**Kick-off memo: six-axis collaborative robot arm with terahertz inspection head**

Laboratories that inspect coatings and composite panels want to scan them point by point, by terahertz reflection, with people working at the same bench. They run the cells themselves and repair them in their own workshops. We will build them a table-top six-axis arm with its measuring head, 1,000 a year.

What it must do:
- Carry 5 kg, head included, at 922 mm reach to the last axis.
- Turn at least 140° each way, and at 150°/s or more, at every joint.
- Return to a point within ±0.1 mm.
- Measure a spot of 1.5 mm or less at 1 THz, with at least 70 mm free between head and specimen.
- Run two shifts a day, mostly moving from pose to pose.

What it must fit:
- A bench area of 270 × 200 mm, fixed by M6 screws. The bench is drilled to suit.
- Tools to ISO 9409-1-50-4-M6, and an eight-pin M8 outlet beside them with 24 V, 0.3 A.
- Two fibre-coupled antenna modules, 25 mm in diameter and 45 mm long, one sending and one receiving. Their fibres belong to the spectrometer.
- A separate 48 V DC control box. Usual work should take about 180 W.

Conditions:
- Rooms at 15 to 30 °C, IP54.
- Work beside people to ISO 10218-1. The arm holds its pose when power fails, and one joint at a time can be freed by hand with the motors dead.
- No supply or signal cable of the arm may hang where it can drag over a specimen.
- The whole machine weighs under 30 kg, so that two people can lift it.
- The operator's technicians can exchange any joint on site with hand tools, without cutting a cable.

We have our own turning, milling, sheet-metal, welding and assembly shops. Regular suppliers cover castings, forgings, extrusions, plastic and rubber mouldings, printed parts, circuit boards, drives and finishing.

**Design reasoning**

**What the stretched arm asks of each axis**

1. **Size the joints for the arm held level.** The payload alone puts 5 × 9.81 × 0.922 = 45 N m on the shoulder. The arm's own weight brings that to an estimated 120 N m. The elbow then holds about 57 N m and the wrist 12 N m. J1 lifts nothing, but it bears the same tipping moment as J2.

2. **Use three joint sizes.** One size throughout would need the fewest spares. But a shoulder joint weighs about 5 kg and a wrist joint 1.5 kg, so three large wrist joints would add 10.5 kg and take the machine to about 38 kg. J1 and J2 share the large size (Ø120), J3 is Ø100, and J4 to J6 share Ø78.

| Axis | Holds, N m | Gear lasting / peak | Motor × 100 × 0.7 | Brake × 100 |
|---|---|---|---|---|
| J1, J2 | 120 (J2) | 140 / 204 | 168 | 250 |
| J3 | 57 | 64 / 107 | 88 | 120 |
| J4–J6 | 12 | 14 / 36 | 29 | 40 |

**Reach from repeated T-shaped joints**

3. **Offset the wrist.** A roll axis inside the forearm would need a tube wider than the Ø78 joint and a fourth housing shape. Three equal T-shaped housings make the wrist instead. The links of 425 and 395 mm and the 102 mm wrist offset add up to 922 mm.

4. **Split the upper arm at its waist.** Each half has an 8 mm floor, bolted to its joint from inside by six M6. A one-piece tube with two floors would leave no way in for the driver. The halves overlap by 40 mm on Ø76. Twelve radial M5 sit in countersinks offset by 0.1 mm, which pulls the shoulder tight.

5. **Make the forearm one bonded link.** A cast quarter bend and a tapered tube join on a Ø61 × 24 spigot with epoxy and a cross pin. At the tube's narrowest, Ø63.5 with a 4 mm wall, the elbow's peak gives 107,000 / 10,500 = 10 MPa. The wrist plugs in on a turned coupling and comes off by six screws from outside.

**Position without play, and a bore for the cables**

6. **Use hollow strain wave gears, 100 : 1.** Three arc minutes of play in a planetary gear would move the tool 0.8 mm at 922 mm, against a target of ±0.1 mm. Each gear brings its own crossed roller bearing.

7. **Measure the output as well as the motor.** A 19-bit ring on the cable tube resolves 360° / 524,288, or 0.011 mm at full reach. A preloaded bearing in the encoder carrier centres that ring to its reader.

8. **Keep each range under one turn.** Single-turn encoders then always know the angle, and the harness twists by 175° at most, so slip rings aren't needed. The harness runs from board to board in seven plugged sections. Its 11 × 5.2 mm plug measures 12.2 mm across corners and passes the smallest tube, 12.5 mm.

**Joints that a technician can exchange**

9. **Build every joint as a closed module.** Its output screws go in from the cap's side, past the motor. On the shoulder, twelve M4 at about 5,600 N each and a friction of 0.15 hold 10 kN. The 204 N m peak needs 204 / 0.051 = 4 kN. The zero is set on the bench against a dowel and stored in the joint, so a spare arrives ready to run. The dowel's 0.1 mm of play at a radius of 26 mm can still shift the tool by 922 × 0.1 / 26 = 3.5 mm, so taught points have to be corrected after an exchange.

**Safe beside people**

10. **Put a spring-applied brake on every motor shaft.** A control supply separate from the motor supply lets one brake open with the motors dead. Once open, a brake is held at 12 V instead of 24 V, which cuts a large one from 7.2 to 1.8 W (80 Ω).

11. **Sense contact from motor current.** Torque sensors would add a part and wiring to each joint. The price is that gear friction blurs the reading. The controller therefore caps speed beside people. Contact tests with cold, stiff gears have yet to set the cap, which may slow the scans.

**Heat and dust**

12. **Lead the shoulder boards' heat into the casting.** Each board loses an estimated 4.6 W at lasting torque. A soft pad and an aluminium spreader carry it to a boss in the housing.

13. **Seal every seam of the arm.** Silicone gaskets lie under the caps, lipped rubber bands cover the turning seams, and O-rings close the foot and the tool end.

**One block for the optics**

14. **Mount all the optics in one milled block.** Antennas, splitter and lens are then placed from one set of faces. The lens has a focal length of 50 mm and 34 mm clear. With the antennas 94 mm away it focuses at 1 / (1/50 − 1/94) = 107 mm, and, evenly filled, gives a spot 1.03 × 0.3 × 107 / 34 = 1.0 mm wide at half power, inside a first dark ring 2.3 mm across. The emitter leans 7°, with the lens square to its beam. Dust on the optics would spoil the signal, so an O-ring lies under the block's cover and a silicone gasket under the lens ring, and the barrels have no slots. Sealant closes the barrels' threads and the wide holes of the splitter's screws, and thread lock the set screws.

**Making, at 1,000 arms a year**

- Housings, arm tubes and bend: A356, gravity die cast round sand cores, heat treated, machined and painted. The volume repays the dies. Pressure die castings tend to blister in that heat treatment. Most cast inside corners have 2 mm radii.
- Foot, flanges, sleeves, carriers, coupling and tool end: 6061-T6, turned from bar or tube, then drilled or milled.
- Motor shafts and cable tubes: C45, turned and ground. The shaft is hardened and the tube chromed where seals run.
- Table plate and head: 6061-T6, milled and anodised. The barrels and lens ring are turned.
- Caps: ABS, injection moulded with 1° draft. Grommets: acetal, moulded. Gaskets and bands: compression moulded.
- Bought: gears, frameless motors, brakes, encoders, thermistors, bearings, seals, connectors, lens, splitter and antennas.

**Assembly**

1. Build, run in and zero the six joint modules.
2. Fit gland, earth lug and socket to the foot, and bolt the foot to the plate.
3. Plug in J1's harness, lower J1 and bolt it, then add J2 and the lower arm half.
4. Bolt the upper half to J3 and join the waist.
5. Add forearm, J4 on its coupling, J5, J6 and the tool end.
6. Fit boards, plug and tie the harness, and close the caps.
7. Mount and calibrate the head, and seal its barrels and screws.

For service, a joint needs its own cap and board off, and in most cases a neighbour's, plus the waist or coupling screws where it meets an arm tube.

**Check against the brief**

- Payload and reach: met by the joint ratings, 5 kg at 922 mm, while the payload's centre lies near the flange: J4 has only 14 − 12 = 2 N m in hand. The head takes about 1.8 kg of the 5 kg.
- Joint range: met by J1 to J5 (±160° or more), as far as the bench and the other links leave room. **Missed by J6 with the head fitted:** ±100°, and less with J5 more than 110° from its middle, because the head would strike the wrist. Before release, a longer bracket must bring the emitter barrel clear of the housings of J4 and J5, with room for a finger between; its length and the load it adds to J4 have to be worked out. The bare flange turns ±175°.
- Speed: 180°/s or more is set, and the motors' no-load speeds allow 216°/s. To be tested at full load. Beside people the cap may hold it under the 150°/s asked, which is 2.4 m/s at full reach. This stays open: the buyer has yet to say whether 150°/s may be kept for times when nobody is within reach.
- Repeatability and life at two shifts a day: to be tested.
- Spot: 1.0 mm at half power by calculation. Free distance: over 90 mm by calculation. Both to be tested.
- Bench area: met, 240 × 180 mm, with 6.6 mm holes for M6 round the border. The plate must be screwed down: the weight resists tipping with only 27.1 × 9.81 × 0.09 = 24 N m.
- Tool face: met, four M6 on Ø50, a Ø31.5 recess and a 6 mm pin hole. Outlet: met, eight-pin M8 with 24 V and 0.4 A for the 0.3 A asked. Antenna modules: met, in bores of 25.5 mm, at least 47 mm deep.
- Mass: 27.1 kg estimated; to be weighed.
- 48 V: met, motors and boards all run on it. 180 W: missed by the estimate. The motors' 4 A in usual work makes 48 × 4 = 192 W, and six open brakes add 8 W, besides the boards. Gentler acceleration must bring this down, or the buyer must be asked to allow more; to be measured.
- IP54: to be tested on the arm. **Missed by the head**, whose barrels are open round the fibres. Before release each barrel needs a boot; its neck has to be sized to the spectrometer's fibres and plugs, and its length to the room beside the wrist. The shoulder board may reach about 85 °C in a 30 °C room, also to be tested. The housing, about 13 K cooler, would burn a resting hand. By a thermistor under one of the motor's tie screws, the controller therefore rests the joint on its brake while a hand can still lie there unharmed; trials have yet to set the reading for that. This interrupts heavy work; whether two shifts of usual work stay cool enough in such a room has to be tried.
- ISO 10218-1 and contact forces: to be tested. Holding without power: met, as every brake exceeds its load. Freeing one joint: provided for, to be tested. The links must be propped first, as they can fall once the brake opens; the release key still needs a warning of this.
- Cables: met. The arm's own run inside it, and the supply cable leaves at the foot. Joint exchange: met by the layout; the time is to be tried.

**Weak spots**

- For full life at 2,000 rpm the gears are good for 87, 52 and 10 N m. Long holding at full stretch exceeds that, and its effect on life has to be worked out with the gears' maker; the estimated mean in normal work is 67, 31 and 6 N m.
- Range limits are in software only, with no hard stops to protect the harness. A joint freed by hand could overtwist it, so each joint needs a stop before release.
- Bend and forearm are replaced together, and so are a motor's bonded parts and their carriers.
- The model still lacks three changes required before release: the longer bracket, the boots on the head's barrels and the joints' stops.

design.py (build123d, millimetres) builds the pieces and their assembly, and ends with product, the parts list, where each made piece names the folder of its shop programs. Its other words: bodies: what moves as one, the first standing still; joins: how the copies of a body hold; joints: a tree, each at 0 in the pose drawn; couples: gears, screws, belts and cables; cables: drawn only; order: each copy with the way it comes from, and how far; show: about six seconds of the product at work; stands: false if it is held, hung or bolted down; mounted: what a wall, door or bench holds; yearly: how many are made in a year; spec: the ratings, loads, sizes and flows of such a product; drives: what moves each axis; tools: tool points with their payload; unit: two parts of one bought reducer or screw; tolerances: datums, sizes and fits that matter, by piece. Part 1 of 3:

FILE: design.py
"""Six-axis collaborative arm, 5 kg at 922 mm, on its table plate, with a terahertz head."""
import functools
import math
from collections import defaultdict
from dataclasses import dataclass

from build123d import *


# ---- Pose, degrees
Q1 = 15  # shoulder axis from +x
Q2 = 8.6  # upper arm forward of upright
Q3 = 85.2  # elbow, from straight
Q4 = 16.4
Q5 = 3.5
Q6 = 15.5

# ---- Links
UPPER_ARM = 425  # J2 to J3
FOREARM = 395  # J3 to J4
BEND_DROP = 49  # J3's output face to the forearm's centre line
BEND_REACH = 61  # J3's axis to the forearm's first seam
BEND_END_D = 80
BEND_FULL = 0.7  # 0.55 would be a plain ellipse
BEND_FLANGE = 11
ROOT_PILOT, ROOT_BORE, ROOT_L, ROOT_BOND = 61, 51, 24, 0.1  # the forearm's spigot in the bend, and its glue gap
LOCK_PIN, LOCK_Z = (5, 24), -18  # across that spigot
COUPLING_D, COUPLING_L, COUPLING_BORE, COUPLING_THREAD = 60, 34, 28, 10.6  # carries the wrist in the forearm's tip
COUPLING_ROWS, COUPLING_ANGLES = ((10, 37.9), (26, 36.9)), (-60, 0, 60)  # its screws, from the tip and from the axis
FOREARM_DOWEL = (33.5, 205)  # radius and angle
ARM_WALL = 4
ARM_FLOOR = 8
CAST_R = 2  # inside corners of the castings
TRIM_W = 2.5
TRIM_T = 1.5
# Skins of the arm tubes: (distance from the bolted face, or from the bend for the forearm, diameter)
LOWER_ARM_SKIN = [(0, 119), (14, 118.5), (28, 115), (57, 104), (85, 93.5), (113, 85.5), (138, 83), (153, 83.5)]
UPPER_ARM_SKIN = [(0, 99), (21, 98), (49, 94.5), (77, 89.5), (100, 85.5), (114, 84.5)]
FOREARM_SKIN = [(0, 80), (14, 79), (47, 73), (86, 66), (125, 63.5), (179, 65), (217, 68.5), (252, 73.5), (282, 77)]
BAND_D, BAND_W = 89, 22
WAIST_D = 85  # seat of the band
WAIST_FIT = 76  # spigot between the halves of the upper arm
WAIST_BORE = 64
WAIST_LAP = 40
WAIST_SCREWS = 12
WAIST_KEY, WAIST_KEY_Z = (5, 10), 4  # radial pin that clocks the halves
DRAW = 0.1  # countersinks lie this far beyond their threads, so that the screws pull the shoulder tight
ARM_SCREWS = 6  # at each end of a tube
DOWEL_D, DOWEL_L, DOWEL_OUT, DOWEL_PLAY = 4, 10, 6, 0.1

# ---- Plate and foot
PLATE_L, PLATE_W, PLATE_T, PLATE_R = 240, 180, 20, 6
PLATE_GRID, PLATE_EDGE = (54, 40), 1
SEAM_EDGE = 1.5  # bright chamfer of the foot and the tool housing, beside their seam bands
FOOT_D, FOOT_FLANGE, FOOT_H = 151, 22, 33
FOOT_PCD, FOOT_NOTCH, FOOT_SEAT = 135, 15, 13
FOOT_ROOM_D, FOOT_ROOM_H = 86, 25
FOOT_DOWEL_Y = 60
FOOT_CLOCK = 6.5  # J1's output flange from +x
FOOT_O_RING = (88, 2)  # bore and cord
EARTH_SPOT, EARTH_LUG = (10, 30), (8, 0.8, 12, 3.9)  # under the room's roof; eye, sheet, reach and barrel of DIN 46234 4-2.5
EARTH_WASHER = (4.3, 8, 0.5)  # DIN 6798
ENTRY_Z, ENTRY_FACE, ENTRY_SEAT, ENTRY_MOUTH = 11, 74, 18, 19.6  # cable entry
ENTRY_THREAD = (16, 1.5, 12)  # M16 x 1.5 for a gland
FOOT_SOCKET, FOOT_SOCKET_SPOT = (24, 11, 5.2), (-2, -13)  # ends the arm cable; its plug lies under the pilot's bore
CLIP_W, CLIP_T, CLIP_SPOT, CLIP_GRIP = 10, 1.2, (-9, -25), 0.1  # holds that socket under the room's roof
FOOT_LOOP_R, FOOT_LOOP_Z = 15, 4  # spare length of J1's harness, coiled in the room

# ---- Common to all joints
RATIO = 100
FLANGE_T = 4  # output flange, and the seam band on its rim
PILOT_L = 2.5
PLAY = 0.03  # comes off each pilot
LONG_PLAY = 0.06  # and this off the long spigots of waist and wrist coupling
BOND = 0.06  # glue gap on diameter
SNUG = 0.02  # holes of pressed dowels are this much tight, seats of outer bearing rings this much wide
BEARING_FIT = 0.012  # m5 under the inner bearing rings
O_RING_SQUEEZE = 0.2
STRETCH = 0.978  # free bore of the waist band over its seat
BAND_GRIP = 1.5  # a seam band's free bore is this much under its seat
LEAD_IN = 0.5
EDGE_BREAK = 0.3  # on cut edges that a hand meets
BAND_BASE, LIP_ROOT, LIP_T, LIP_BEND = 2.8, 2, 0.8, 0.4  # a seam band's ring, its lip, and how far the housing's rim bends that back
FLANGE_SCREW = (2.5, 12)  # three hold the output flange on the gear while the joint is off the arm
WAVE_H = 0.7  # preload washer as fitted; it goes solid before the encoder's gap closes
CUP_FLOOR, CUP_WALL, CUP_PILOT = 2, 2, 1  # seal cup on the wave generator
TUBE_COLLAR = 2
TUBE_LEAD = 20  # degrees; this cone leads the cable tube into its seal, to ISO 6194-1
BOARD_T = 1.6
READER_POST, BOARD_POST = 5, 6
STUD, BOARD_STUD = 6, 5  # the studs of the board's standoffs end inside the carrier, clear of the reader
MOTOR_RING_H, OUTPUT_RING_T, RING_LIP, RING_GAP = 4, 3, 1, 0.5  # each encoder ring seats by its lip on the end of its shaft or tube
RING_SCREW, RING_SCREW_Z, RING_SCREW_ANGLES = (2, 4), 1.5, (135, 225)  # flat-point set screws, reached over the low side of the housing's rim
CARRIER_H, CARRIER_SKIRT, CARRIER_ROOF, CARRIER_SINK, CARRIER_NOTCH = 6, 1.2, 0.8, 1, 7
CARRIER_ANGLES = (45, 185, 270)  # uneven, so that reader and carrier go on one way only
EAR_BLEND = 8
BRAKE_ANGLES = (0, 120, 240)
STANDOFF_ANGLES = (90, 210, 330)
MOTOR_LEAD, LEAD_STRAIGHT = 300, 2
STRAP, STRAP_ROOM, STRAP_HOLE = (2.5, 1), 3.2, 3  # cable tie between the harness's plug and the cable tube
GROMMET_WALL, GROMMET_BED, GROMMET_OUT, GROMMET_PLAY = 0.8, 1, 0.6, 0.2  # lines the board's hole; the tie pulls the harness onto its bed
GROMMET_SPLIT = (4, 50)  # width and angle: it opens round the harness, and passes the corner of the small board's outgoing socket
GROMMET_RUN = 2  # the harness lies straight on that bed for this much beyond the tie
INSERT_L = 8  # rubber insert that grips the harness at the tube's other end
SOCKET = (18, 11, 5.2)  # harness socket with its plug, which passes the smallest cable tube
POWER_LEGS, MOTOR_LEGS, LEG_HOLE = [(-6.5, -2.5), (-6.5, 2.5)], [(-4.5, 3.5), (-4.5, 0), (-4.5, -3.5)], 1.8
LEAD_SOCKETS = {"Motor socket": (14, 10, 5), "Brake socket": (9.6, 6, 4.8), "Encoder socket": (6.5, 8, 3)}
WRIST_FUSE, FUSE_HOLDER, FUSE_X = (6.1, 2.7, 2.7), (9.7, 5, 3.8), -37.5  # size 2410, in its holder on the elbow's board
# A spreader takes the heat of each shoulder's bridges from a soft pad to a boss of the housing
PAD, PAD_SPOT, PAD_SQUEEZE = (32, 15, 4), (4.25, -19.5), 0.5
SPREADER_T, SPREADER_R, SPREADER_SIDES = 4, 55, (-30, -6.5)
SPREADER_FOOT, SPREADER_STEP, SPREADER_SEAT = 43.5, 46.4, 10  # where its foot and the seat of its screws begin, and that seat's height
SPREADER_SCREWS = [(49.5, -10), (49.5, -16.5)]
# A thermistor on a ring lug lies under one tie screw of each shoulder
HEAT_SENSOR, SENSOR_ANGLE = (9, 0.5, 7, 4, 3), 105  # eye, sheet, reach, width and height of the bead; and that screw's angle
SENSOR_SOCKET, SENSOR_SOCKET_R, SENSOR_LEAD = (6, 4.5, 3), 30, 1.5  # on the board, at the same angle
BOSS, BOSS_R, BOSS_ANGLE, BOSS_TOP = (14, 15, 13), 54, 345, 124  # between the ways of two output screws
LUG_D, LUG_H, STANDOFF_FLATS, POST_FLATS = 8, 12, 5.5, 5
GASKET_GAP, GASKET_SQUEEZE = 1.3, 0.35
# Bead and screw notches of the caps
BEAD_OUT, BEAD_H = 1.3, 4
CAP_EDGE, CAP_CROWN, CAP_DRAFT = 7, 2, 1
NOTCH_W, NOTCH_DEPTH, NOTCH_FLOOR = 6.4, 8, 2
WASHER_T = 0.5  # sealing washer under each cap screw

# ---- Tool end; its face is ISO 9409-1-50-4-M6
TOOL_L, TOOL_BOSS = 34, 7
TOOL_BORE, TOOL_ROOF, TOOL_PLUG = 70, 7, 16
TOOL_O_RING, TOOL_GROOVE = (67, 1.5), (-22, -20)  # inboard of the radial screws
TOOL_SCREW_Z = -25
TOOL_CLOCK = 20  # J6's output flange from the pin hole
TOOL_SOCKET_Z, TOOL_SOCKET_FACE = -12.5, 37.5
ISO_RIM, ISO_PCD, ISO_RECESS, ISO_PIN = 63, 50, 31.5, 6
TOOL_BOARD_D, TOOL_BOARD_PCD, TOOL_WELL, TOOL_SINK = 56, 48, 41, 3
TOOL_SOCKETS = (9.6, 12, 4.8), (6, 6, 3.6)  # of the harness, and of the tool socket's lead, whose plug passes the M8 hole
TOOL_LOOP_R = 25  # that lead lies half round the board
TOOL_CURL = 12  # the harness's spare length curls out and in by this radius, and lies above that lead

# ---- Terahertz head
HEAD_W, HEAD_L, HEAD_CORNER, HEAD_COVER = 82, 84, 7, 4
HEAD_BACK, HEAD_DROP = 47, 57  # from the tool axis, and below the tool face
HEAD_ROOM_D, HEAD_ROOM_L, HEAD_PORT = 56, 68, 42
HEAD_DISH, HEAD_SCREW_R = 56, 36
HEAD_PAD = (70, 65, 2)  # raised round each barrel's port
HEAD_O_RING = (58, 2)  # bore and cord; it lies inside the cover's screws and holes
HEAD_HOLES = [(30, 30), (30, 15), (23, -33)]
HEAD_BOLTS = [(x, z) for x in (-20, 20) for z in (-5, 25)]
BRACKET_T, BRACKET_H = 12, 72
BRACKET_SPIGOT = ISO_RECESS - 0.12  # play enough for the dowel to find its hole
EMITTER_TILT, EMITTER_LIFT, RECEIVER_DROP = 7, 7, 2  # the emitter's collar is taller than the receiver's by its lift
EMITTER_SEAT, LENS_SEAT = 39, 31  # along the beam from the receiver's axis
SPLITTER, SPLITTER_BASE, BEAM_SHIFT = (46, 2, 48), 6, 1.2  # the silicon plate shifts the beam that passes it
SPLITTER_BOLTS, SPLITTER_HOLE = [(-10, -20), (10, -20)], 5.5  # M4 in wide holes: the splitter is set within 2 degrees each way
COLLAR_D, COLLAR_H, BARREL_D, BARREL_L = 50, 14, 33, 70
BARREL_BORE, BARREL_NECK = 25.5, 8
EMITTER_FLOOR, RECEIVER_FLOOR = 18, 23  # seats of the antennas, each at an optical distance of 94 from the lens
BARREL_BANDS, BARREL_BAND_W = (35, 54), 12
LENS_D, LENS_CLEAR, LENS_RIM, LENS_R, LENS_WELL = 38, 34, 2, 44.5, 12
LENS_RING = 2.4  # length of the ring that shuts the lens in
LENS_GASKET, LENS_SQUEEZE = 0.75, 0.15  # free thickness of the gasket under that ring, and what the ring takes off it

PITCH = {2: 0.4, 2.5: 0.45, 3: 0.5, 4: 0.7, 5: 0.8, 6: 1, 8: 1.25}
CLEAR = {2.5: 2.9, 3: 3.4, 4: 4.5, 5: 5.5, 6: 6.6, 8: 9}
HEAD = {2.5: 4.5, 3: 5.5, 4: 7, 5: 8.5, 6: 10, 8: 13}
SINK = {2.5: 6, 3: 7.1, 5: 12}  # countersinks for ISO 10642
KEY = {2.5: 2, 3: 2.5, 4: 3, 5: 4, 6: 5, 8: 6}
UP = (Align.CENTER, Align.CENTER, Align.MIN)
DOWN = (Align.CENTER, Align.CENTER, Align.MAX)


@dataclass(eq=False)
class Size:
    """One size of joint. z runs along its axis from the output face toward the cap, x along its branch."""
    name: str
    barrel: float  # outside diameter
    axis_z: float  # output face to the branch's axis
    branch: float  # joint axis to the branch's face
    top: float  # top edge of the cap
    seam: tuple  # the cap's seam: height on the axis, slant
    posts: tuple  # cap screws: radius, then (angle, length of the post) for each
    wall: float
    cap_wall: float
    branch_t: float
    branch_bore: float
    pilot: float  # of the output flange
    arm_bolts: tuple  # thread, circle, length
    gear: tuple  # frame size, outside diameter, flange thickness, length of the output ring, length
    out_bolts: tuple  # thread, circle, count, length
    first_bolt: float  # its angle on the output flange
    ports: tuple  # in the housing, over these screws: angle of the first, half its arc, width
    dowel: tuple  # in the output flange: radius, angle
    spline: tuple  # outside diameter, width
    spline_bolts: tuple
    cam_bolts: tuple
    bulkhead: float
    nose: float
    floor: float
    sleeve: float
    motor: tuple  # outside diameter, stack, end winding, air gap diameter, rotor bore, bare rim
    front_bearing: tuple
    rear_bearing: tuple
    encoder_bearing: tuple
    seal: tuple  # on the shaft
    tube_seal: tuple  # on the cable tube
    shaft_bore: float
    plate_t: float
    ties: tuple  # thread, radius, length
    tie_angles: tuple
    brake: tuple  # outside diameter, height, hub, across its flats
    stack_r: float  # circle of the brake screws and standoffs
    ring: float  # diameter of the encoder rings
    tube: tuple  # stock diameter, wall, diameter of its seats, largest interference in the flange (H7/u6), diameter of its nose
    board: tuple  # diameter, hole, cable notch from the axis, offset of the outgoing socket
    sockets: tuple  # of motor, brake and encoder on the board: x, y and the way each faces
    wires: tuple  # diameter of the power pair, the control bundle, the motor leads
    torque: tuple  # N m: lasting and peak at the joint, motor, brake
    speed: float
    idle_rpm: float  # of the motor at 48 V

    def __post_init__(self):
        self.r = self.barrel / 2
        self.bore = self.barrel - 2 * self.wall
        self.branch_d = self.barrel - 1
        self.teeth_d = 2.54 * self.gear[0]
        self.ring_top = FLANGE_T + self.gear[3]
        self.step_z = self.ring_top + self.out_bolts[0] + 1
        self.spline_top = FLANGE_T + self.gear[4]
        self.bulkhead_top = self.spline_top + self.bulkhead
        self.cam_z = self.spline_top - self.spline[1] + 0.5
        self.cup_z = self.cam_z - CUP_FLOOR - self.cam_bolts[0] - 1 - self.tube_seal[2]
        self.shaft_z = self.spline_top - 3
        self.nose_z = self.spline_top + 0.5
        self.floor_top = self.bulkhead_top + self.floor
        self.stack_z = self.floor_top + 1 + self.motor[2]
        self.plate_z = self.stack_z + self.motor[1] + self.motor[2] + 1
        self.sleeve_top = self.plate_z + 2
        self.plate_top = self.plate_z + self.plate_t
        self.brake_top = self.plate_top + self.brake[1]
        self.reader_z = self.brake_top + READER_POST
        self.reader_d = 2 * self.stack_r + 8
        self.motor_ring_z = self.reader_z - RING_GAP - MOTOR_RING_H
        self.shaft_end = self.reader_z - RING_GAP - RING_LIP
        self.carrier_z = self.reader_z + BOARD_T
        self.output_ring_z = self.carrier_z + RING_GAP
        self.encoder_bearing_z = self.output_ring_z + OUTPUT_RING_T + RING_GAP
        self.tube_end = self.encoder_bearing_z + self.encoder_bearing[2]
        self.tube_bore = self.tube[0] - 2 * self.tube[1]
        self.board_z = self.carrier_z + CARRIER_H + BOARD_POST
        self.post_top = self.top - NOTCH_DEPTH - NOTCH_FLOOR
        self.lead_r = (self.motor[0] + self.motor[3]) / 4
        self.bend = 3 * self.wires[0] + 0.6
        self.lane = (self.sleeve + self.bore) / 4  # where the harness passes the motor


LARGE_SOCKETS = ((-1.5, -36.5, 0), (-23, 11.5, 180), (19.5, 12.5, 0))
SMALL_SOCKETS = ((-1.5, -27, 0), (-16, 9, 180), (12.5, -0.5, 0))
SHOULDER = Size("Shoulder", barrel=120, axis_z=66, branch=75, top=141, seam=(108.5, 22), posts=(52.5, (45, 10), (135, 40), (225, 40), (315, 10)),
                wall=4, cap_wall=2.5, branch_t=10, branch_bore=36, pilot=36, arm_bolts=(6, 52, 20),
                gear=(25, 110, 3, 22, 33), out_bolts=(4, 102, 12, 35), first_bolt=8.5, ports=(0, 0, 8.5), dowel=(26, 180),
                spline=(85, 10), spline_bolts=(4, 77, 12, 12), cam_bolts=(3, 33.5, 4, 14),
                bulkhead=6, nose=66, floor=7, sleeve=92, motor=(85, 23, 5.5, 63, 51, 2.2),
                front_bearing=(40, 52, 7), rear_bearing=(35, 47, 7), encoder_bearing=(30, 37, 4), seal=(40, 47, 4), tube_seal=(25, 40, 7),
                shaft_bore=27, plate_t=9, ties=(5, 50.5, 60), tie_angles=(15, 105, 195, 285),
                brake=(72, 14, 34, 32), stack_r=31, ring=44, tube=(28.575, 3.3, 25, 0.06, 22.5), board=(86, 20, 30.5, 0), sockets=LARGE_SOCKETS, wires=(4, 3, 4),
                torque=(140, 204, 2.4, 2.5), speed=180, idle_rpm=3600)
ELBOW = Size("Elbow", barrel=100, axis_z=62, branch=60, top=128, seam=(98.5, 23), posts=(42.5, (45, 10), (135, 40), (225, 40), (315, 10)),
             wall=4, cap_wall=2.5, branch_t=9, branch_bore=36, pilot=72, arm_bolts=(6, 52, 16),
             gear=(20, 90, 3, 19, 29), out_bolts=(3, 84, 12, 30), first_bolt=8.5, ports=(4, 0, 7), dowel=(40.5, 173.5),
             spline=(70, 9), spline_bolts=(3, 62, 12, 10), cam_bolts=(3, 28.5, 4, 12),
             bulkhead=5, nose=53, floor=6, sleeve=75.5, motor=(70, 18, 5, 51, 40, 2),
             front_bearing=(35, 44, 5), rear_bearing=(30, 37, 4), encoder_bearing=(30, 37, 4), seal=(35, 42, 4), tube_seal=(20, 35, 7),
             shaft_bore=22, plate_t=7, ties=(5, 41, 50), tie_angles=(19, 109, 199, 289),
             brake=(72, 14, 29, 27), stack_r=31, ring=39, tube=(22.225, 2.4, 20, 0.055, 18), board=(86, 20, 30.5, 0), sockets=LARGE_SOCKETS, wires=(4, 3, 4),
             torque=(64, 107, 1.25, 1.2), speed=180, idle_rpm=3600)
WRIST = Size("Wrist", barrel=78, axis_z=50, branch=52, top=107, seam=(74, 26), posts=(32, (0, 10), (120, 40), (240, 40)),
             wall=3.5, cap_wall=2, branch_t=7, branch_bore=30, pilot=30, arm_bolts=(5, 42, 16),
             gear=(14, 70, 2.5, 15.5, 23.5), out_bolts=(3, 64, 6, 25), first_bolt=55, ports=(30, 9, 6.35), dowel=(21, 180),
             spline=(50, 7), spline_bolts=(3, 44, 8, 10), cam_bolts=(2.5, 20.3, 4, 10),
             bulkhead=4.5, nose=37, floor=5, sleeve=55, motor=(50, 14, 4, 35, 26, 1.6),
             front_bearing=(25, 32, 4), rear_bearing=(20, 27, 4), encoder_bearing=(20, 27, 4), seal=(25, 32, 4), tube_seal=(15, 26, 7),
             shaft_bore=16, plate_t=6, ties=(4, 31, 40), tie_angles=(60, 180, 300),
             brake=(50, 12, 19.6, 18), stack_r=21, ring=28, tube=(17.462, 2.5, 15, 0.045, 13), board=(67, 14.5, 24, 10.5), sockets=SMALL_SOCKETS, wires=(3, 2.5, 2.5),
             torque=(14, 36, 0.42, 0.4), speed=200, idle_rpm=4400)

UPPER_HALF = UPPER_ARM_SKIN[-1][0] + BAND_W  # bolted face to the end of the socket
LOWER_HALF = UPPER_ARM - SHOULDER.branch - ELBOW.branch - UPPER_HALF  # bolted face to the spigot's shoulder
FOREARM_L = FOREARM - BEND_REACH - WRIST.branch


# ---- Sketches and tools that many pieces use
def polar(radius, angle, z=0.0):
    return radius * math.cos(math.radians(angle)), radius * math.sin(math.radians(angle)), z


def spaced(count, start=0.0):
    return [start + 360 * k / count for k in range(count)]


def chamfered(corners):
    """Corners (diameter, z) or (diameter, z, chamfer) of a closed half section, as points (radius, z)."""
    points = [Vector(c[0] / 2, c[1]) for c in corners]
    out = []
    for k, (corner, point) in enumerate(zip(corners, points)):
        near = (points[k - 1], points[(k + 1) % len(points)])
        out += [point + (other - point).normalized() * corner[2] for other in near] if len(corner) > 2 else [point]
    return [(p.X, p.Y) for p in out]


def half_section(corners):
    with BuildSketch(Plane.XZ) as section:
        Polygon(*chamfered(corners), align=None)
    return section.sketch


def rounded_section(corners, *rounded):
    """A half section with a casting's radius at the corners named."""
    with BuildSketch(Plane.XZ) as section:
        Polygon(*chamfered(corners), align=None)
        fillet([section.vertices().sort_by_distance((d / 2, z))[0] for d, z in rounded], CAST_R)
    return section.sketch


def ring_section(bore, outside, low, high, edge=None):
    broken = (edge,) if edge else ()
    return [(bore, low, *broken), (outside, low, *broken), (outside, high, *broken), (bore, high, *broken)]


def drill_depth(d, depth):
    return depth + 3 * PITCH[d]


@functools.cache
def tapped(d, depth):
    """A blind tapped hole down from z = 0: the thread, the drilled run-out and the drill's point."""
    core, end = d - PITCH[d], drill_depth(d, depth)
    with BuildPart() as hole:
        revolve(half_section([(0, 0), (d, 0), (d, -depth), (core, -depth), (core, -end), (0, -end - 0.3 * core)]), Axis.Z)
    return hole.part


def drilled(d, depth):
    with BuildPart() as hole:
        revolve(half_section([(0, 0), (d, 0), (d, -depth), (0, -depth - 0.3 * d)]), Axis.Z)
    return hole.part


def countersunk(d, mouth, depth, over=0.0):
    """over: how far the cone runs on above z = 0, for a skin that slopes."""
    with BuildPart() as hole:
        revolve(half_section([(0, over), (mouth + 2 * over, over), (d, (d - mouth) / 2), (d, -depth), (0, -depth)]), Axis.Z)
    return hole.part


def radial(angle, radius, z):
    """A place on a round wall, its z pointing outward."""
    return Rot(0, 0, angle) * Pos(radius, 0, z) * Rot(0, 90, 0)


# ---- Joint housing, cap and seals
def seam_plane(s, lift=0.0):
    return Plane(Pos(0, 0, s.seam[0] + lift) * Rot(0, -s.seam[1], 0))


def branch_face(s):
    return radial(0, s.branch, s.axis_z)


def lug_tops(s):
    return [(angle, s.post_top - length) for angle, length in s.posts[1:]]


def output_bolts(s):
    return [polar(s.out_bolts[1] / 2, angle) for angle in spaced(s.out_bolts[2], s.first_bolt)]


def flange_screws(s):
    return [polar(s.out_bolts[1] / 2 - 1, angle) for angle in spaced(3, s.first_bolt + 180 / s.out_bolts[2])]


def branch_dowels(s):
    return [polar(s.arm_bolts[1] / 2, 180), *([polar(*FOREARM_DOWEL)] if s is WRIST else [])]


def port_outlines(s):
    """With the joint turned to its mounting angle, the output screws and their driver go down past the motor and through these."""
    (first, swing, width), radius = s.ports, s.out_bolts[1] / 2
    with BuildSketch(Plane.XY.offset(s.step_z)) as ports:
        if swing:
            with PolarLocations(0, s.out_bolts[2], first):
                SlotArc(Edge.make_three_point_arc(*(polar(radius, angle) for angle in (-swing, 0, swing))), width)
        else:
            with PolarLocations(radius, s.out_bolts[2], first):
                Circle(width / 2)
    return ports.sketch


@functools.cache
def branch_body(s):
    """The branch, which flares into the barrel: widely on the flanks, tightly in the two crotches."""
    r, reach = s.branch_d / 2, s.branch - s.r - 3

    def hoop(share, lift):
        points = []
        for angle in map(math.radians, spaced(48, 90)):
            out = r + share ** 2 * (1.8 * math.sin(angle) ** 2 + 0.06 * r * math.sin(2 * angle) ** 2)
            y, z = out * math.cos(angle), out * math.sin(angle)
            points.append((lift(y), y, s.axis_z + z))
        return Wire([Edge.make_spline(points, periodic=True, parameters=list(range(49)))])

    blend = [hoop(t, lambda y, t=t: math.sqrt((s.r + reach * (1 - t) ** 2 - 0.15 * t) ** 2 - y * y)) for t in (0, 0.2, 0.4, 0.6, 0.8, 1)]
    mouth, root = hoop(0, lambda y: s.branch + 10), hoop(1, lambda y: 0)
    skins = [Shell.make_loft([mouth, blend[0]], True), Shell.make_loft(blend), Shell.make_loft([blend[-1], root], True)]
    return Solid(Shell([Face(mouth), *(face for skin in skins for face in skin.faces()), Face(root)])).fix()


@functools.cache
def housing_skin(s, stock=0.0):
    """The outside; stock is what the casting carries on its three machined ends."""
    with BuildPart() as skin:
        with Locations(Pos(0, 0, -10) * Rot(0, 0, 180)):
            Cylinder(s.r, s.top + 20, align=UP)
        add(branch_body(s))
        split(bisect_by=seam_plane(s, stock), keep=Keep.BOTTOM)
        split(bisect_by=Plane.XY.offset(FLANGE_T - stock), keep=Keep.TOP)
        split(bisect_by=Plane.YZ.offset(s.branch + stock), keep=Keep.BOTTOM)
    return skin.part


@functools.cache
def housing_room(s, stock=0.0):
    """The inside: gear room, bulkhead, motor room and branch, less the lugs of the cap's posts and the heat spreader's boss."""
    deck, edge = s.bulkhead_top - 1, () if stock else (LEAD_IN,)
    front, pilot, nose = (d - 2 * stock for d in (s.bore, s.spline[0], s.nose))
    with BuildPart() as room:
        with BuildSketch(Plane.YZ):
            with Locations((0, s.axis_z)):
                Circle(s.branch_d / 2 - s.wall)
        extrude(amount=s.branch - s.branch_t)
        fillet(room.edges().sort_by(Axis.X)[-1], 1.2)
        Cylinder(s.r if s.branch - s.branch_t - s.r > 4 else s.barrel, deck, align=UP, mode=Mode.SUBTRACT)
        Cylinder(s.lane, s.axis_z, align=UP, mode=Mode.SUBTRACT)  # the seat of motor sleeve and spline screws runs all round
        machined = [(front, s.step_z - stock), (pilot, s.spline_top - stock)]
        revolve(rounded_section([(0, -25), (front, -25), machined[0], (pilot, s.step_z - stock, *edge), machined[1], (nose, s.spline_top - stock),
                                 (nose, s.bulkhead_top + stock), (s.sleeve - 3 * stock - 1, s.bulkhead_top + stock), (s.sleeve + 2, deck), (s.bore, deck),
                                 (s.bore, s.top + 20), (0, s.top + 20)],
                                (s.bore, deck), *(machined if stock else [])), Axis.Z)
        with Locations(branch_face(s)):
            Cylinder(s.branch_bore / 2 - stock, 2 * s.branch_t + 20)
        for angle, top in lug_tops(s):
            with BuildSketch(Plane.XY.offset(top + stock)):
                with PolarLocations(s.posts[0] + 2, 1, angle):
                    SlotCenterToCenter(4, LUG_D)
            extrude(amount=-LUG_H - stock, mode=Mode.SUBTRACT)
        if s is SHOULDER:
            with BuildSketch(Plane.XY.offset(BOSS_TOP + stock)):
                with PolarLocations(BOSS_R, 1, BOSS_ANGLE):
                    RectangleRounded(*BOSS[:2], CAST_R)
            extrude(amount=-BOSS[2] - stock, mode=Mode.SUBTRACT)
    return room.part


def housing_taps(s):
    """M3 for the cap's posts and the heat spreader."""
    return [polar(s.posts[0], angle, top) for angle, top in lug_tops(s)] + [(x, y, BOSS_TOP) for x, y in SPREADER_SCREWS if s is SHOULDER]


def make_housing(s):
    with BuildPart() as housing:
        add(housing_skin(s))
        chamfer([housing.faces().filter_by(axis).sort_by(SortBy.AREA)[-1].edge() for axis in (Axis.Z, Axis.X)], EDGE_BREAK)  # the rims of barrel and branch
        add(housing_room(s), mode=Mode.SUBTRACT)
        with Locations((0, 0, s.spline_top)):
            with PolarLocations(s.spline_bolts[1] / 2, s.spline_bolts[2]):
                Cylinder(CLEAR[s.spline_bolts[0]] / 2, s.bulkhead, align=UP, mode=Mode.SUBTRACT)
        extrude(port_outlines(s), amount=s.bulkhead_top + 1 - s.step_z, mode=Mode.SUBTRACT)
        with Locations(*[polar(s.ties[1], angle, s.step_z) for angle in s.tie_angles]):
            Cylinder(s.ties[0] / 2, s.bulkhead_top - s.step_z, align=UP, mode=Mode.SUBTRACT)
        with Locations(*housing_taps(s)):
            add(tapped(3, 7.5), mode=Mode.SUBTRACT)
        with Locations(branch_face(s)):
            add(countersunk(s.branch_bore, s.branch_bore + 2 * LEAD_IN, 2), mode=Mode.SUBTRACT)
            with PolarLocations(s.arm_bolts[1] / 2, ARM_SCREWS, 30):  # an arm tube bolts on here
                Cylinder(s.arm_bolts[0] / 2, s.branch_t, align=DOWN, mode=Mode.SUBTRACT)
            with Locations(*branch_dowels(s)):
                Cylinder((DOWEL_D + DOWEL_PLAY) / 2, s.branch_t + 1.5, align=DOWN, mode=Mode.SUBTRACT)
            if s is not ELBOW:
                with Locations(*output_bolts(s)):  # or the next joint's gear
                    Cylinder(s.out_bolts[0] / 2, s.branch_t, align=DOWN, mode=Mode.SUBTRACT)
    return housing.part


def notch_tools(s, grow, floor):
    """The cap's screw notches, open to the top and the side."""
    tools = []
    for angle, _ in s.posts[1:]:
        with BuildPart() as notch:
            with BuildSketch(Plane.XY.offset(floor)):
                with PolarLocations(s.posts[0] + 6, 1, angle):
                    SlotCenterToCenter(12, NOTCH_W + 2 * grow)
            extrude(amount=NOTCH_DEPTH + 4, taper=-2)
        tools.append(notch.part)
    return tools


@functools.cache
def cap_body(s, wall=0.0):
    """The cap's outside before it is cut at the seam or, with its wall, its inside."""
    low = s.seam[0] - s.r * math.tan(math.radians(s.seam[1])) - 3
    crown, edge = (0, s.top + CAP_CROWN - wall), (s.r - wall - (s.top - wall - low) * math.tan(math.radians(CAP_DRAFT)), s.top - wall)
    with BuildPart() as body:
        with BuildSketch(Plane.XZ.rotated((0, 0, 180))) as section:
            with BuildLine():
                Polyline(crown, (0, low), (s.r - wall, low), edge)
                TangentArc(crown, edge, tangent=(1, 0))
            make_face()
            fillet(section.vertices().sort_by_distance(edge)[0], CAP_EDGE - wall)
        revolve(axis=Axis.Z)
        add(notch_tools(s, 0.7 * wall, s.post_top if wall else s.top - NOTCH_DEPTH), mode=Mode.SUBTRACT)
    return body.part


def make_cap(s):
    with BuildPart() as cap:
        add(cap_body(s))
        add(cap_body(s, s.cap_wall), mode=Mode.SUBTRACT)
        split(bisect_by=seam_plane(s, GASKET_GAP), keep=Keep.TOP)
        with Locations(*[polar(s.posts[0], angle, s.post_top) for angle, _ in s.posts[1:]]):
            Cylinder(CLEAR[3] / 2, NOTCH_FLOOR, align=UP, mode=Mode.SUBTRACT)
    return cap.part


def slanted_ring(s, lift, inner, outer):
    stretch = 1 / math.cos(math.radians(s.seam[1]))
    with BuildSketch(seam_plane(s, lift)) as ring:
        Ellipse(outer * stretch, outer)
        Ellipse(inner * stretch, inner, mode=Mode.SUBTRACT)
    return ring.sketch


def make_cap_gasket(s):
    """A flat web between housing and cap, and the bead that wraps both rims."""
    with BuildPart() as gasket:
        extrude(slanted_ring(s, (GASKET_GAP - BEAD_H) / 2, s.r, s.r + BEAD_OUT), amount=BEAD_H, dir=(0, 0, 1))
        fillet(gasket.edges().sort_by(SortBy.LENGTH)[-2:], 0.8)
        extrude(slanted_ring(s, 0, s.r - 3, s.r + 0.5), amount=GASKET_GAP + GASKET_SQUEEZE, dir=(0, 0, 1))
    return gasket.part


def seam_band_section(s):
    """As moulded. Stretched onto the output flange and bent back, the lip's tip grows by 2 and runs 0.8 or more inside the rim's chamfer."""
    bore, outside, tip = s.gear[1] - BAND_GRIP, s.branch_d - 1, s.barrel - s.wall - 1
    root, groove, top = bore + 1.8, LIP_ROOT - LIP_T, FLANGE_T + LIP_BEND
    return [(bore, 0), (outside, 0), (outside, BAND_BASE), (outside - 1, BAND_BASE), (root + 0.6, groove), (root, groove), (root, LIP_ROOT),
            (tip, top - LIP_T), (tip, top), (tip - 0.5, top), (root - 1.2, BAND_BASE), (bore, BAND_BASE)]


def make_seam_band(s):
    """A V-ring: its thin slanted lip bends back and wipes the housing's rim with 5 to 8 N."""
    with BuildPart() as band:
        revolve(half_section(seam_band_section(s)), Axis.Z)
    return band.part


# ---- Made pieces inside a joint
def output_flange_section(s):
    bore, pilot, register = s.tube[2], s.pilot - PLAY, s.spline[0] - PLAY
    return [(bore, -PILOT_L), (pilot, -PILOT_L, LEAD_IN), (pilot, 0), (s.gear[1], 0, 0.3), (s.gear[1], FLANGE_T, 0.3),
            (register, FLANGE_T), (register, FLANGE_T + 1, 0.3), (bore, FLANGE_T + 1, 0.3)]


def make_output_flange(s):
    with BuildPart() as flange:
        revolve(half_section(output_flange_section(s)), Axis.Z)
        with Locations(*output_bolts(s)):
            Hole(CLEAR[s.out_bolts[0]] / 2)
        with Locations(polar(*s.dowel)):
            Hole((DOWEL_D - SNUG) / 2)
        with Locations(*[Pos(spot) * Rot(180, 0, 0) for spot in flange_screws(s)]):
            add(countersunk(CLEAR[FLANGE_SCREW[0]], SINK[FLANGE_SCREW[0]], FLANGE_T), mode=Mode.SUBTRACT)
    return flange.part


def cable_tube_section(s):
    stock, _, seat, tight, nose = s.tube
    collar, cone = FLANGE_T + 1 + TUBE_COLLAR, (seat - PLAY - nose) / 2 / math.tan(math.radians(TUBE_LEAD))
    return [(s.tube_bore, -PILOT_L, 0.3), (seat + tight, -PILOT_L, 0.3), (seat + tight, FLANGE_T + 1), (stock, FLANGE_T + 1), (stock, collar),
            (seat - PLAY, collar), (seat - PLAY, s.tube_end - cone), (nose, s.tube_end), (s.tube_bore, s.tube_end)]


def make_cable_tube(s):
    with BuildPart() as tube:
        revolve(half_section(cable_tube_section(s)), Axis.Z)
    return tube.part


def seal_cup_section(s):
    seat, pilot, top, back = s.tube_seal[1], s.front_bearing[0], s.cam_z + CUP_PILOT, s.cam_z - 0.5
    return [(seat, s.cup_z, LEAD_IN), (seat + 2 * CUP_WALL, s.cup_z, 0.3), (seat + 2 * CUP_WALL, back), (pilot, back), (pilot, top, 0.3),
            (s.shaft_bore, top), (s.shaft_bore, s.cam_z - CUP_FLOOR), (seat, s.cam_z - CUP_FLOOR)]


def make_seal_cup(s):
    """It turns with the wave generator; its seal keeps the gear's grease out of the gap between shaft and cable tube."""
    thread, circle, count, _ = s.cam_bolts
    with BuildPart() as cup:
        revolve(half_section(seal_cup_section(s)), Axis.Z)
        with PolarLocations(circle / 2, count):
            Hole(CLEAR[thread] / 2)
    return cup.part


def motor_sleeve_section(s):
    nose, seat, rim = s.nose - PLAY, s.motor[0] + BOND, s.motor[0] - 2 * s.motor[5] + 1
    race, bearing, web, seal_top = s.floor_top - s.front_bearing[2], s.front_bearing[1] + SNUG, s.seal[1] - 2, s.nose_z + s.seal[2]
    return [(web, seal_top), (s.seal[1], seal_top), (s.seal[1], s.nose_z, LEAD_IN), (nose, s.nose_z, LEAD_IN), (nose, s.bulkhead_top),
            (s.sleeve, s.bulkhead_top, 0.3), (s.sleeve, s.sleeve_top, 0.3), (seat, s.sleeve_top, LEAD_IN), (seat, s.stack_z), (rim, s.stack_z),
            (rim, s.floor_top), (bearing, s.floor_top, 0.3), (bearing, race), (web, race)]


def make_motor_sleeve(s):
    thread, circle, count, _ = s.spline_bolts
    with BuildPart() as sleeve:
        revolve(half_section(motor_sleeve_section(s)), Axis.Z)
        with Locations((0, 0, s.bulkhead_top)):
            with PolarLocations(circle / 2, count):  # the spline screws' heads stand in these and clock the sleeve
                Cylinder((HEAD[thread] + 1) / 2, thread + 0.3, align=UP, mode=Mode.SUBTRACT)
    return sleeve.part


def motor_shaft_section(s):
    front, rear, seat, hub = s.front_bearing[0] + BEARING_FIT, s.rear_bearing[0] + BEARING_FIT, s.motor[4] - BOND, s.brake[2] - 0.1
    rotor, race = s.stack_z - 2, s.plate_z + s.rear_bearing[2]
    rotor_end = rotor + s.motor[1] + 4
    return [(s.shaft_bore, s.shaft_z), (front, s.shaft_z, 0.3), (front, s.floor_top), (front + 2.4, s.floor_top), (front + 2.4, rotor - 1.5),
            (seat + 3, rotor - 1.5), (seat + 3, rotor), (seat, rotor), (seat, rotor_end, LEAD_IN), (rear + 2.4, rotor_end), (rear + 2.4, s.plate_z),
            (rear, s.plate_z), (rear, race), (hub, race + 1), (hub, s.shaft_end, 0.3), (s.shaft_bore, s.shaft_end)]


def make_motor_shaft(s):
    thread, circle, count, _ = s.cam_bolts
    with BuildPart() as shaft:
        revolve(half_section(motor_shaft_section(s)), Axis.Z)
        with Locations((0, 0, s.plate_top + 1)):
            with PolarLocations((s.brake[3] - 0.1) / 2 + 2, 2):  # two flats drive the brake disc and key the encoder ring
                Box(4, s.brake[2], s.shaft_end - s.plate_top, align=UP, mode=Mode.SUBTRACT)
        with Locations(Pos(0, 0, s.shaft_z) * Rot(180, 0, 0)):
            with PolarLocations(circle / 2, count):
                add(tapped(thread, 2 * thread + 1), mode=Mode.SUBTRACT)
    return shaft.part


def rear_plate_section(s):
    seat, race, pilot, blank = s.rear_bearing[1] + SNUG, s.plate_z + s.rear_bearing[2] + WAVE_H, s.motor[0] + BOND - PLAY, s.bore + 1
    return [(seat, s.plate_z, 0.3), (pilot, s.plate_z, 0.3), (pilot, s.sleeve_top), (blank, s.sleeve_top), (blank, s.plate_top),
            (s.rear_bearing[0] + 2, s.plate_top), (s.rear_bearing[0] + 2, race), (seat, race)]


def rear_plate_outline(s):
    """Ears for the tie screws; the harness, the output screws and the housing's lugs pass between them."""
    with BuildSketch() as outline:
        Circle(s.sleeve / 2)
        with Locations(*[Rot(0, 0, angle) * Pos(s.ties[1] - 5, 0) for angle in s.tie_angles]):
            SlotCenterToCenter(10, HEAD[s.ties[0]] + 0.4)
        offset(amount=EAR_BLEND)
        offset(amount=-EAR_BLEND)
    return outline.sketch


def make_rear_plate(s):
    with BuildPart() as plate:
        revolve(half_section(rear_plate_section(s)), Axis.Z)
        extrude(rear_plate_outline(s), amount=s.top, mode=Mode.INTERSECT)
        with Locations((0, 0, s.plate_top)):
            with Locations(*[polar(s.ties[1], angle) for angle in s.tie_angles]):
                Hole(CLEAR[s.ties[0]] / 2)
            with Locations(*[polar(s.stack_r, angle) for angle in BRAKE_ANGLES]):
                Hole(3 / 2)
            with Locations(polar(s.lead_r, MOTOR_LEAD)):
                Hole(s.wires[2] / 2 + 1)
    return plate.part


def lead_sockets(s):
    """On top of the board: the angled sockets of motor, brake and encoder, each facing along its x."""
    return {name: Pos(x, y, BOARD_T) * Rot(0, 0, facing) for name, (x, y, facing) in zip(LEAD_SOCKETS, s.sockets)}


def lead_size(s, name):
    """A lead's diameter, and the radius by which it bends down past the board."""
    d = s.wires[2] if name == "Motor socket" else 2
    return d, 3 * d + 0.6


def lead_angle(s, name):
    drop = (lead_sockets(s)[name] * Pos(LEAD_SOCKETS[name][0] / 2 + LEAD_STRAIGHT + lead_size(s, name)[1], 0)).position
    return round(math.degrees(math.atan2(drop.Y, drop.X)))


def lead_notches(s, names):
    with BuildSketch() as notches:
        with Locations(*[Rot(0, 0, lead_angle(s, name)) * Pos(s.stack_r + 7, 0) for name in names]):
            SlotCenterToCenter(10, CARRIER_NOTCH)
    return notches.sketch


def carrier_section(s):
    """z = 0 bears on the reader, which the skirt centres to the bearing."""
    bore, across, width = s.encoder_bearing
    seat, web, rim, skirt, outside = across + SNUG / 2, s.encoder_bearing_z - s.carrier_z, 2 * s.stack_r - 8, s.reader_d + 0.1, s.reader_d + 3
    race = web + width + WAVE_H
    return [(seat, web, 0.3), (rim, web), (rim, 0), (skirt, 0), (skirt, -CARRIER_SKIRT, 0.3), (outside, -CARRIER_SKIRT, 0.3), (outside, CARRIER_H),
            (across + 5, CARRIER_H), (across + 5, race + CARRIER_ROOF, 0.3), (bore + 2, race + CARRIER_ROOF), (bore + 2, race), (seat, race)]


def make_encoder_carrier(s):
    """Its preloaded bearing centres the output encoder's ring and the cable tube's end; the drive board stands on it."""
    with BuildPart() as carrier:
        revolve(half_section(carrier_section(s)), Axis.Z)
        extrude(lead_notches(s, LEAD_SOCKETS), amount=CARRIER_H, both=True, mode=Mode.SUBTRACT)
        with Locations(*[polar(s.stack_r, angle, CARRIER_H) for angle in CARRIER_ANGLES]):
            CounterBoreHole(CLEAR[3] / 2, (HEAD[3] + 1) / 2, CARRIER_SINK)
        with Locations(*[polar(s.stack_r, angle, CARRIER_H) for angle in STANDOFF_ANGLES]):
            Hole(3 / 2)
    return carrier.part


def drive_board_outline(s):
    across, hole, notch, aside = s.board
    with BuildSketch() as outline:
        Circle(across / 2)
        with Locations((notch + 10, aside / 2)):
            RectangleRounded(20, 12 + aside, 2, mode=Mode.SUBTRACT)
        with Locations(*[polar(s.posts[0], angle) for angle, _ in s.posts[1:] if angle]):  # the shoulder's board, which has no fuse, won't pass the elbow's posts
            Circle(5, mode=Mode.SUBTRACT)
        for name, place in lead_sockets(s).items():  # each lead comes up through an open notch, and swings in it to be plugged
            width, flare = lead_size(s, name)[0] + 2, 10 * (name == "Motor socket")
            with Locations(place * Pos(LEAD_SOCKETS[name][0] / 2 + LEAD_STRAIGHT + 2, -flare / 2, -BOARD_T)):
                RectangleRounded(20, width + flare, width / 2 - 0.1, align=(Align.MIN, Align.CENTER), mode=Mode.SUBTRACT)
        Circle(hole / 2, mode=Mode.SUBTRACT)
    return outline.sketch


def harness_sockets(s):
    """On top of the board: the socket that faces the cable tube, and the one that faces the branch."""
    lane = (ELBOW if s is SHOULDER else s).lane
    return Pos(-s.bend - STRAP_ROOM - SOCKET[0] / 2, 0, BOARD_T), Pos(lane - s.bend - SOCKET[0] / 2, s.board[3], BOARD_T)


def strap_holes(s):
    return [(-s.bend - STRAP_ROOM / 2, side * (s.wires[0] + 0.4 + STRAP[1] / 2)) for side in (-1, 1)]


def make_drive_board(s):
    with BuildPart() as board:
        extrude(drive_board_outline(s), amount=BOARD_T)
        with Locations(*[polar(s.stack_r, angle) for angle in STANDOFF_ANGLES]):
            Hole(3.2 / 2)
        with Locations(*[socket * Pos(leg) for socket in harness_sockets(s) for leg in POWER_LEGS], *[lead_sockets(s)["Motor socket"] * Pos(leg) for leg in MOTOR_LEGS]):
            Hole(LEG_HOLE / 2)
        with Locations(*strap_holes(s)):
            Hole(STRAP_HOLE / 2)
    return board.part


FUSE_SEAT = Pos(FUSE_X, 0, BOARD_T) * Rot(0, 0, 90)


def grommet_outline(s):
    """A rim round the board's hole, and the bed that reaches in between the legs of the cable tie."""
    with BuildSketch() as outline:
        Circle((s.board[1] - GROMMET_PLAY) / 2 + GROMMET_WALL)
        Rectangle(s.bend + STRAP_ROOM - GROMMET_PLAY, 2 * s.wires[0] + 0.8, align=(Align.MAX, Align.CENTER))
    return outline.sketch


def make_harness_grommet(s):
    collar = (s.board[1] - GROMMET_PLAY) / 2
    with BuildPart() as grommet:
        extrude(grommet_outline(s), amount=GROMMET_BED)
        Cylinder(collar, BOARD_T + GROMMET_OUT, align=DOWN)
        Hole(collar - GROMMET_WALL)
        for end, radius in ((-1, GROMMET_BED), (0, GROMMET_WALL / 2)):
            fillet(grommet.faces().sort_by(Axis.Z)[end].inner_wires()[0].edges(), radius)
        with PolarLocations(collar, 1, GROMMET_SPLIT[1]):
            Box(collar, GROMMET_SPLIT[0], 4 * BOARD_T, mode=Mode.SUBTRACT)
    return grommet.part


SPREADER_Z = SHOULDER.board_z + BOARD_T + PAD[2] - PAD_SQUEEZE


def spreader_outline():
    left, near = PAD_SPOT[0] - PAD[0] / 2 - 1, PAD_SPOT[1] + PAD[1] / 2
    with BuildSketch() as outline:
        Polygon((left, SPREADER_SIDES[0]), *[(SPREADER_R, y) for y in SPREADER_SIDES], (left, near), align=None)
        Circle(SPREADER_R, mode=Mode.INTERSECT)
        fillet(outline.vertices(), 2)
    return outline.sketch


def make_heat_spreader():
    with BuildPart() as spreader:
        extrude(Pos(0, 0, BOSS_TOP) * spreader_outline(), amount=SPREADER_Z + SPREADER_T - BOSS_TOP)
        with Locations((SPREADER_FOOT, 0, SPREADER_Z)):  # it reaches over the board
            Box(2 * SPREADER_R, 2 * SPREADER_R, SPREADER_SEAT, align=(Align.MAX, Align.CENTER, Align.MAX), mode=Mode.SUBTRACT)
        with Locations((SPREADER_STEP, 0, BOSS_TOP + SPREADER_SEAT)):  # the screws' heads stay under the cap
            Box(SPREADER_R, 2 * SPREADER_R, SPREADER_T, align=(Align.MIN, Align.CENTER, Align.MIN), mode=Mode.SUBTRACT)
        with Locations(*[(x, y, BOSS_TOP) for x, y in SPREADER_SCREWS]):
            Hole(CLEAR[3] / 2)
    return spreader.part


# ---- Arms
def tube_blank(skin, wall=0.0):
    """The half section under an arm tube's skin, or under the inside of its wall."""
    with BuildSketch(Plane.XZ) as section:
        with BuildLine():
            flank = Spline(*[(d / 2 - wall, z) for z, d in skin])
            Polyline(flank @ 1, (0, skin[-1][0]), (0, 0), flank @ 0)
        make_face()
    return section.sketch


def tube_room(skin):
    """The half section of the hollow in a half of the upper arm, above its floor."""
    with BuildSketch(Plane.XZ) as section:
        add(Plane.XZ.to_local_coords(tube_blank(skin, ARM_WALL).face()))
        with Locations((0, ARM_FLOOR)):
            Rectangle(skin[0][1], skin[-1][0] - ARM_FLOOR, align=Align.MIN, mode=Mode.INTERSECT)
        fillet(section.vertices().sort_by_distance((skin[0][1] / 2, ARM_FLOOR))[0], CAST_R)
    return section.sketch


def tube_pilot_section(s):
    """The pilot that centres an arm tube on a housing of size s."""
    pilot = s.branch_bore - PLAY
    return [(s.branch_bore - 8, -PILOT_L), (pilot, -PILOT_L, LEAD_IN), (pilot, 0), (s.branch_bore - 8, 0)]

def trim_step(across):
    """What is cut away for a trim ring, with the chamfer on the skin's edge behind it."""
    seat = across - 2 * TRIM_T - 0.1
    return [(seat, 0), (seat, TRIM_W), (across - 2 * EDGE_BREAK, TRIM_W), (across + 2, TRIM_W + EDGE_BREAK + 1), (across + 2, 0)]


def tube_end_cuts(s):
    """The cable hole, the trim ring's step, the screw holes and the dowel hole."""
    with BuildPart() as cuts:
        Cylinder(tube_pilot_section(s)[0][0] / 2, ARM_FLOOR, align=UP)
        revolve(half_section(trim_step(s.branch_d)), Axis.Z)
        with PolarLocations(s.arm_bolts[1] / 2, ARM_SCREWS, 30):
            Cylinder(CLEAR[s.arm_bolts[0]] / 2, ARM_FLOOR, align=UP)
        with Locations(branch_dowels(s)[0]):
            Cylinder((DOWEL_D - SNUG) / 2, ARM_FLOOR, align=UP)
    return cuts.part


def waist_spigot_section():
    start, end, fit = LOWER_ARM_SKIN[-1][0], LOWER_HALF + WAIST_LAP, WAIST_FIT - LONG_PLAY
    inside = LOWER_ARM_SKIN[-1][1] - ARM_WALL
    return [(inside, start - 22), (inside, start), (WAIST_D, start, EDGE_BREAK), (WAIST_D, LOWER_HALF, EDGE_BREAK), (fit, LOWER_HALF), (fit, end, 1), (WAIST_BORE, end), (WAIST_BORE, start - 2)]


def waist_socket_section():
    start, inside, floor = UPPER_ARM_SKIN[-1][0], UPPER_ARM_SKIN[-1][1] - 1.5, UPPER_HALF - WAIST_LAP - 1
    return [(inside, floor - 12), (inside, start), (WAIST_D, start), (WAIST_D, UPPER_HALF), (WAIST_FIT, UPPER_HALF, LEAD_IN),
            (WAIST_FIT, floor), (WAIST_FIT - 3, floor), (WAIST_FIT - 3, floor - 3)]


WAIST_THREADS = [radial(angle, WAIST_FIT / 2, LOWER_HALF + BAND_W / 2) for angle in spaced(WAIST_SCREWS, 180 / WAIST_SCREWS)]
WAIST_SINKS = [radial(angle, WAIST_D / 2, UPPER_HALF - BAND_W / 2 - DRAW) for angle in spaced(WAIST_SCREWS, 180 / WAIST_SCREWS)]
WAIST_KEY_SEAT = radial(0, WAIST_FIT / 2, LOWER_HALF + WAIST_KEY_Z)
WAIST_NOTCH = (WAIST_KEY[0] + DOWEL_PLAY, WAIST_KEY_Z + WAIST_KEY[0] / 2 + 0.5)


def make_lower_arm():
    with BuildPart() as arm:
        revolve(tube_blank(LOWER_ARM_SKIN), Axis.Z)
        revolve(tube_room(LOWER_ARM_SKIN), Axis.Z, mode=Mode.SUBTRACT)
        revolve(half_section(tube_pilot_section(SHOULDER)), Axis.Z)
        add(tube_end_cuts(SHOULDER), mode=Mode.SUBTRACT)
        revolve(half_section(waist_spigot_section()), Axis.Z)
        with Locations(*WAIST_THREADS):
            Hole(5 / 2, 8)
        with Locations(WAIST_KEY_SEAT):
            Hole((WAIST_KEY[0] - SNUG) / 2, 8)
    return arm.part


def make_upper_arm():
    with BuildPart() as arm:
        revolve(tube_blank(UPPER_ARM_SKIN), Axis.Z)
        revolve(tube_room(UPPER_ARM_SKIN), Axis.Z, mode=Mode.SUBTRACT)
        revolve(half_section(tube_pilot_section(ELBOW)), Axis.Z)
        add(tube_end_cuts(ELBOW), mode=Mode.SUBTRACT)
        revolve(half_section(waist_socket_section()), Axis.Z)
        with Locations(*WAIST_SINKS):
            add(countersunk(CLEAR[5], SINK[5], 6, over=1), mode=Mode.SUBTRACT)
        with Locations((WAIST_FIT / 2, 0, UPPER_HALF)):
            Box(12, *WAIST_NOTCH, align=DOWN, mode=Mode.SUBTRACT)
    return arm.part


FOREARM_TIP = Pos(0, 0, FOREARM_L) * Rot(0, 180, 0)
LOCK_SEAT = radial(180, ROOT_PILOT / 2, LOCK_Z)


def coupling_screws(radius=None, draw=0.0):
    """Their places from the forearm's tip, on its skin or at a radius."""
    return [radial(angle, radius or skin, z + draw) for z, skin in COUPLING_ROWS for angle in COUPLING_ANGLES]


def forearm_root_section():
    pilot = ROOT_PILOT - ROOT_BOND
    return [(ROOT_BORE, -ROOT_L), (pilot, -ROOT_L, 1), (pilot, 0), (BEND_END_D - 5, 0), (BEND_END_D - 5, 14), (ROOT_BORE, 3)]


def forearm_socket_section():
    inside, floor = WRIST.branch_d - 2 * ARM_WALL + 1, COUPLING_L + 1
    return [(COUPLING_D, 0, LEAD_IN), (inside, 0), (inside, floor + 12), (COUPLING_D - 3, floor + 3), (COUPLING_D - 3, floor), (COUPLING_D, floor)]


def make_forearm():
    with BuildPart() as arm:
        revolve(tube_blank(FOREARM_SKIN), Axis.Z)
        revolve(tube_blank(FOREARM_SKIN, ARM_WALL), Axis.Z, mode=Mode.SUBTRACT)
        revolve(half_section(forearm_root_section()), Axis.Z)
        revolve(half_section(trim_step(BEND_END_D)), Axis.Z, mode=Mode.SUBTRACT)
        with Locations(LOCK_SEAT):
            Hole((LOCK_PIN[0] + DOWEL_PLAY) / 2, 7)
        revolve(FOREARM_TIP * half_section(forearm_socket_section()), Axis.Z)
        revolve(FOREARM_TIP * half_section(trim_step(WRIST.branch_d)), Axis.Z, mode=Mode.SUBTRACT)
        with Locations(*[FOREARM_TIP * place for place in coupling_screws(draw=DRAW)]):
            add(countersunk(CLEAR[5], SINK[5], 10, over=1), mode=Mode.SUBTRACT)
        with Locations(FOREARM_TIP * Pos(polar(*FOREARM_DOWEL)) * Rot(180, 0, 0)):
            add(drilled(DOWEL_D - SNUG, DOWEL_L / 2 + 1), mode=Mode.SUBTRACT)
    return arm.part


def wrist_coupling_section():
    pilot = tube_pilot_section(WRIST)
    return [*pilot[:3], (COUPLING_D - LONG_PLAY, 0), (COUPLING_D - LONG_PLAY, COUPLING_L, 1), (COUPLING_BORE, COUPLING_L, LEAD_IN),
            (COUPLING_BORE, ARM_FLOOR), (pilot[0][0], ARM_FLOOR, LEAD_IN)]


def make_wrist_coupling():
    """It is bolted to J4 in the open, and then plugs into the forearm."""
    thread, circle, _ = WRIST.arm_bolts
    with BuildPart() as coupling:
        revolve(half_section(wrist_coupling_section()), Axis.Z)
        with Locations((0, 0, COUPLING_L)):
            with PolarLocations(circle / 2, ARM_SCREWS, 30):
                CounterBoreHole(CLEAR[thread] / 2, (HEAD[thread] + 1.5) / 2, COUPLING_L - ARM_FLOOR)
        with Locations(*coupling_screws(COUPLING_D / 2)):
            add(tapped(5, COUPLING_THREAD), mode=Mode.SUBTRACT)
        with Locations(Pos(branch_dowels(WRIST)[0]) * Rot(180, 0, 0)):
            add(drilled(DOWEL_D - SNUG, DOWEL_L / 2 + 1), mode=Mode.SUBTRACT)
    return coupling.part


BEND_FACE = radial(0, BEND_REACH, -BEND_DROP)


@functools.cache
def bend_body(wall=0.0):
    """A quarter bend, lofted from the elbow joint's circle to the forearm's; it leaves both square."""
    wide, narrow, skins = ELBOW.branch_d / 2 - wall, BEND_END_D / 2 - wall, []
    for quarter in spaced(4):
        rails = []
        for c, s, _ in (polar(1, quarter - 45), polar(math.sqrt(2), quarter), polar(1, quarter + 45)):
            start, end = Vector(wide * c, wide * s, 0), Vector(BEND_REACH, narrow * s, narrow * c - BEND_DROP)
            rails.append([start, start + (0, 0, BEND_FULL * end.Z), end - (BEND_FULL * (end.X - start.X), 0, 0), end])
        skins.append(Face.make_bezier_surface(rails, [[weight] * 4 for weight in (1, math.sqrt(0.5), 1)]))
    ends = [Face(Wire([skin.edges().sort_by(axis)[-1] for skin in skins])) for axis in (Axis.Z, Axis.X)]
    return Solid(Shell(skins + ends)).fix()


def bend_socket_section():
    return [(0, 0), (ROOT_PILOT + 2 * LEAD_IN, 0), (ROOT_PILOT, -LEAD_IN), (ROOT_PILOT, -ROOT_L - 3), (0, -ROOT_L - 3)]


def bend_room(stock=0.0):
    bore = ROOT_PILOT - 2 * stock
    with BuildPart() as room:
        add(bend_body(ARM_WALL))
        split(bisect_by=Plane.XY.offset(-BEND_FLANGE), keep=Keep.BOTTOM)
        split(bisect_by=Plane.YZ.offset(BEND_REACH - ARM_FLOOR), keep=Keep.BOTTOM)
        fillet(room.faces().filter_by(GeomType.PLANE).sort_by(Axis.Z)[-1].edges(), CAST_R)
        revolve(BEND_FACE * half_section([(0, 0), (110, 0), (110, -ROOT_L - 10), (ROOT_PILOT - 5, 1 - ROOT_L), (0, 1 - ROOT_L)]), Axis(BEND_FACE), mode=Mode.SUBTRACT)
        with Locations((0, 0, -BEND_FLANGE - 1)):
            Cylinder(ELBOW.pilot / 2 - stock, BEND_FLANGE + 16, align=UP)
        with Locations(BEND_FACE * Pos(0, 0, -ROOT_L - 2)):
            Cylinder(bore / 2, ROOT_L + 17, align=UP)
    return room.part


def make_elbow_bend():
    with BuildPart() as bend:
        add(bend_body())
        add(bend_room(), mode=Mode.SUBTRACT)
        add(countersunk(ELBOW.pilot, ELBOW.pilot + 2 * LEAD_IN, 2), mode=Mode.SUBTRACT)
        revolve(BEND_FACE * half_section(bend_socket_section()), Axis(BEND_FACE), mode=Mode.SUBTRACT)
        with Locations(*output_bolts(ELBOW)):
            add(tapped(ELBOW.out_bolts[0], 8), mode=Mode.SUBTRACT)
        with Locations(polar(*ELBOW.dowel)):
            add(drilled(DOWEL_D + DOWEL_PLAY, DOWEL_OUT + 1.5), mode=Mode.SUBTRACT)
        with Locations((BEND_REACH + LOCK_Z, 0)):
            Hole((LOCK_PIN[0] - SNUG) / 2, BEND_DROP / 2)
    return bend.part


def trim_ring_section(across):
    return ring_section(across - 2 * TRIM_T, across + 0.4, 0, TRIM_W - 0.1)


def make_trim_ring(across):
    with BuildPart() as ring:
        revolve(half_section(trim_ring_section(across)), Axis.Z)
    return ring.part


def make_waist_band():
    with BuildPart() as band:
        Cylinder(BAND_D / 2, BAND_W, align=UP)
        fillet(band.edges().filter_by(GeomType.CIRCLE), 1.2)
        Hole(STRETCH * WAIST_D / 2)
    return band.part


# ---- Plate and foot
def plate_border():
    return [(i * PLATE_GRID[0], k * PLATE_GRID[1]) for i in range(-2, 3) for k in range(-2, 3) if 2 in (abs(i), abs(k))]


def make_table_plate():
    with BuildPart() as plate:
        with BuildSketch():
            RectangleRounded(PLATE_L, PLATE_W, PLATE_R)
        extrude(amount=PLATE_T)
        chamfer(plate.edges().filter_by(Plane.XY), PLATE_EDGE)
        with Locations(*[(x, y, PLATE_T) for x, y in plate_border()]):
            add(countersunk(CLEAR[6], CLEAR[6] + 2 * PLATE_EDGE, PLATE_T), mode=Mode.SUBTRACT)
        with PolarLocations(FOOT_PCD / 2, 4, 45):
            Hole(8 / 2)
        with PolarLocations(FOOT_DOWEL_Y, 2, 90):
            Hole((8 - SNUG) / 2)
    return plate.part
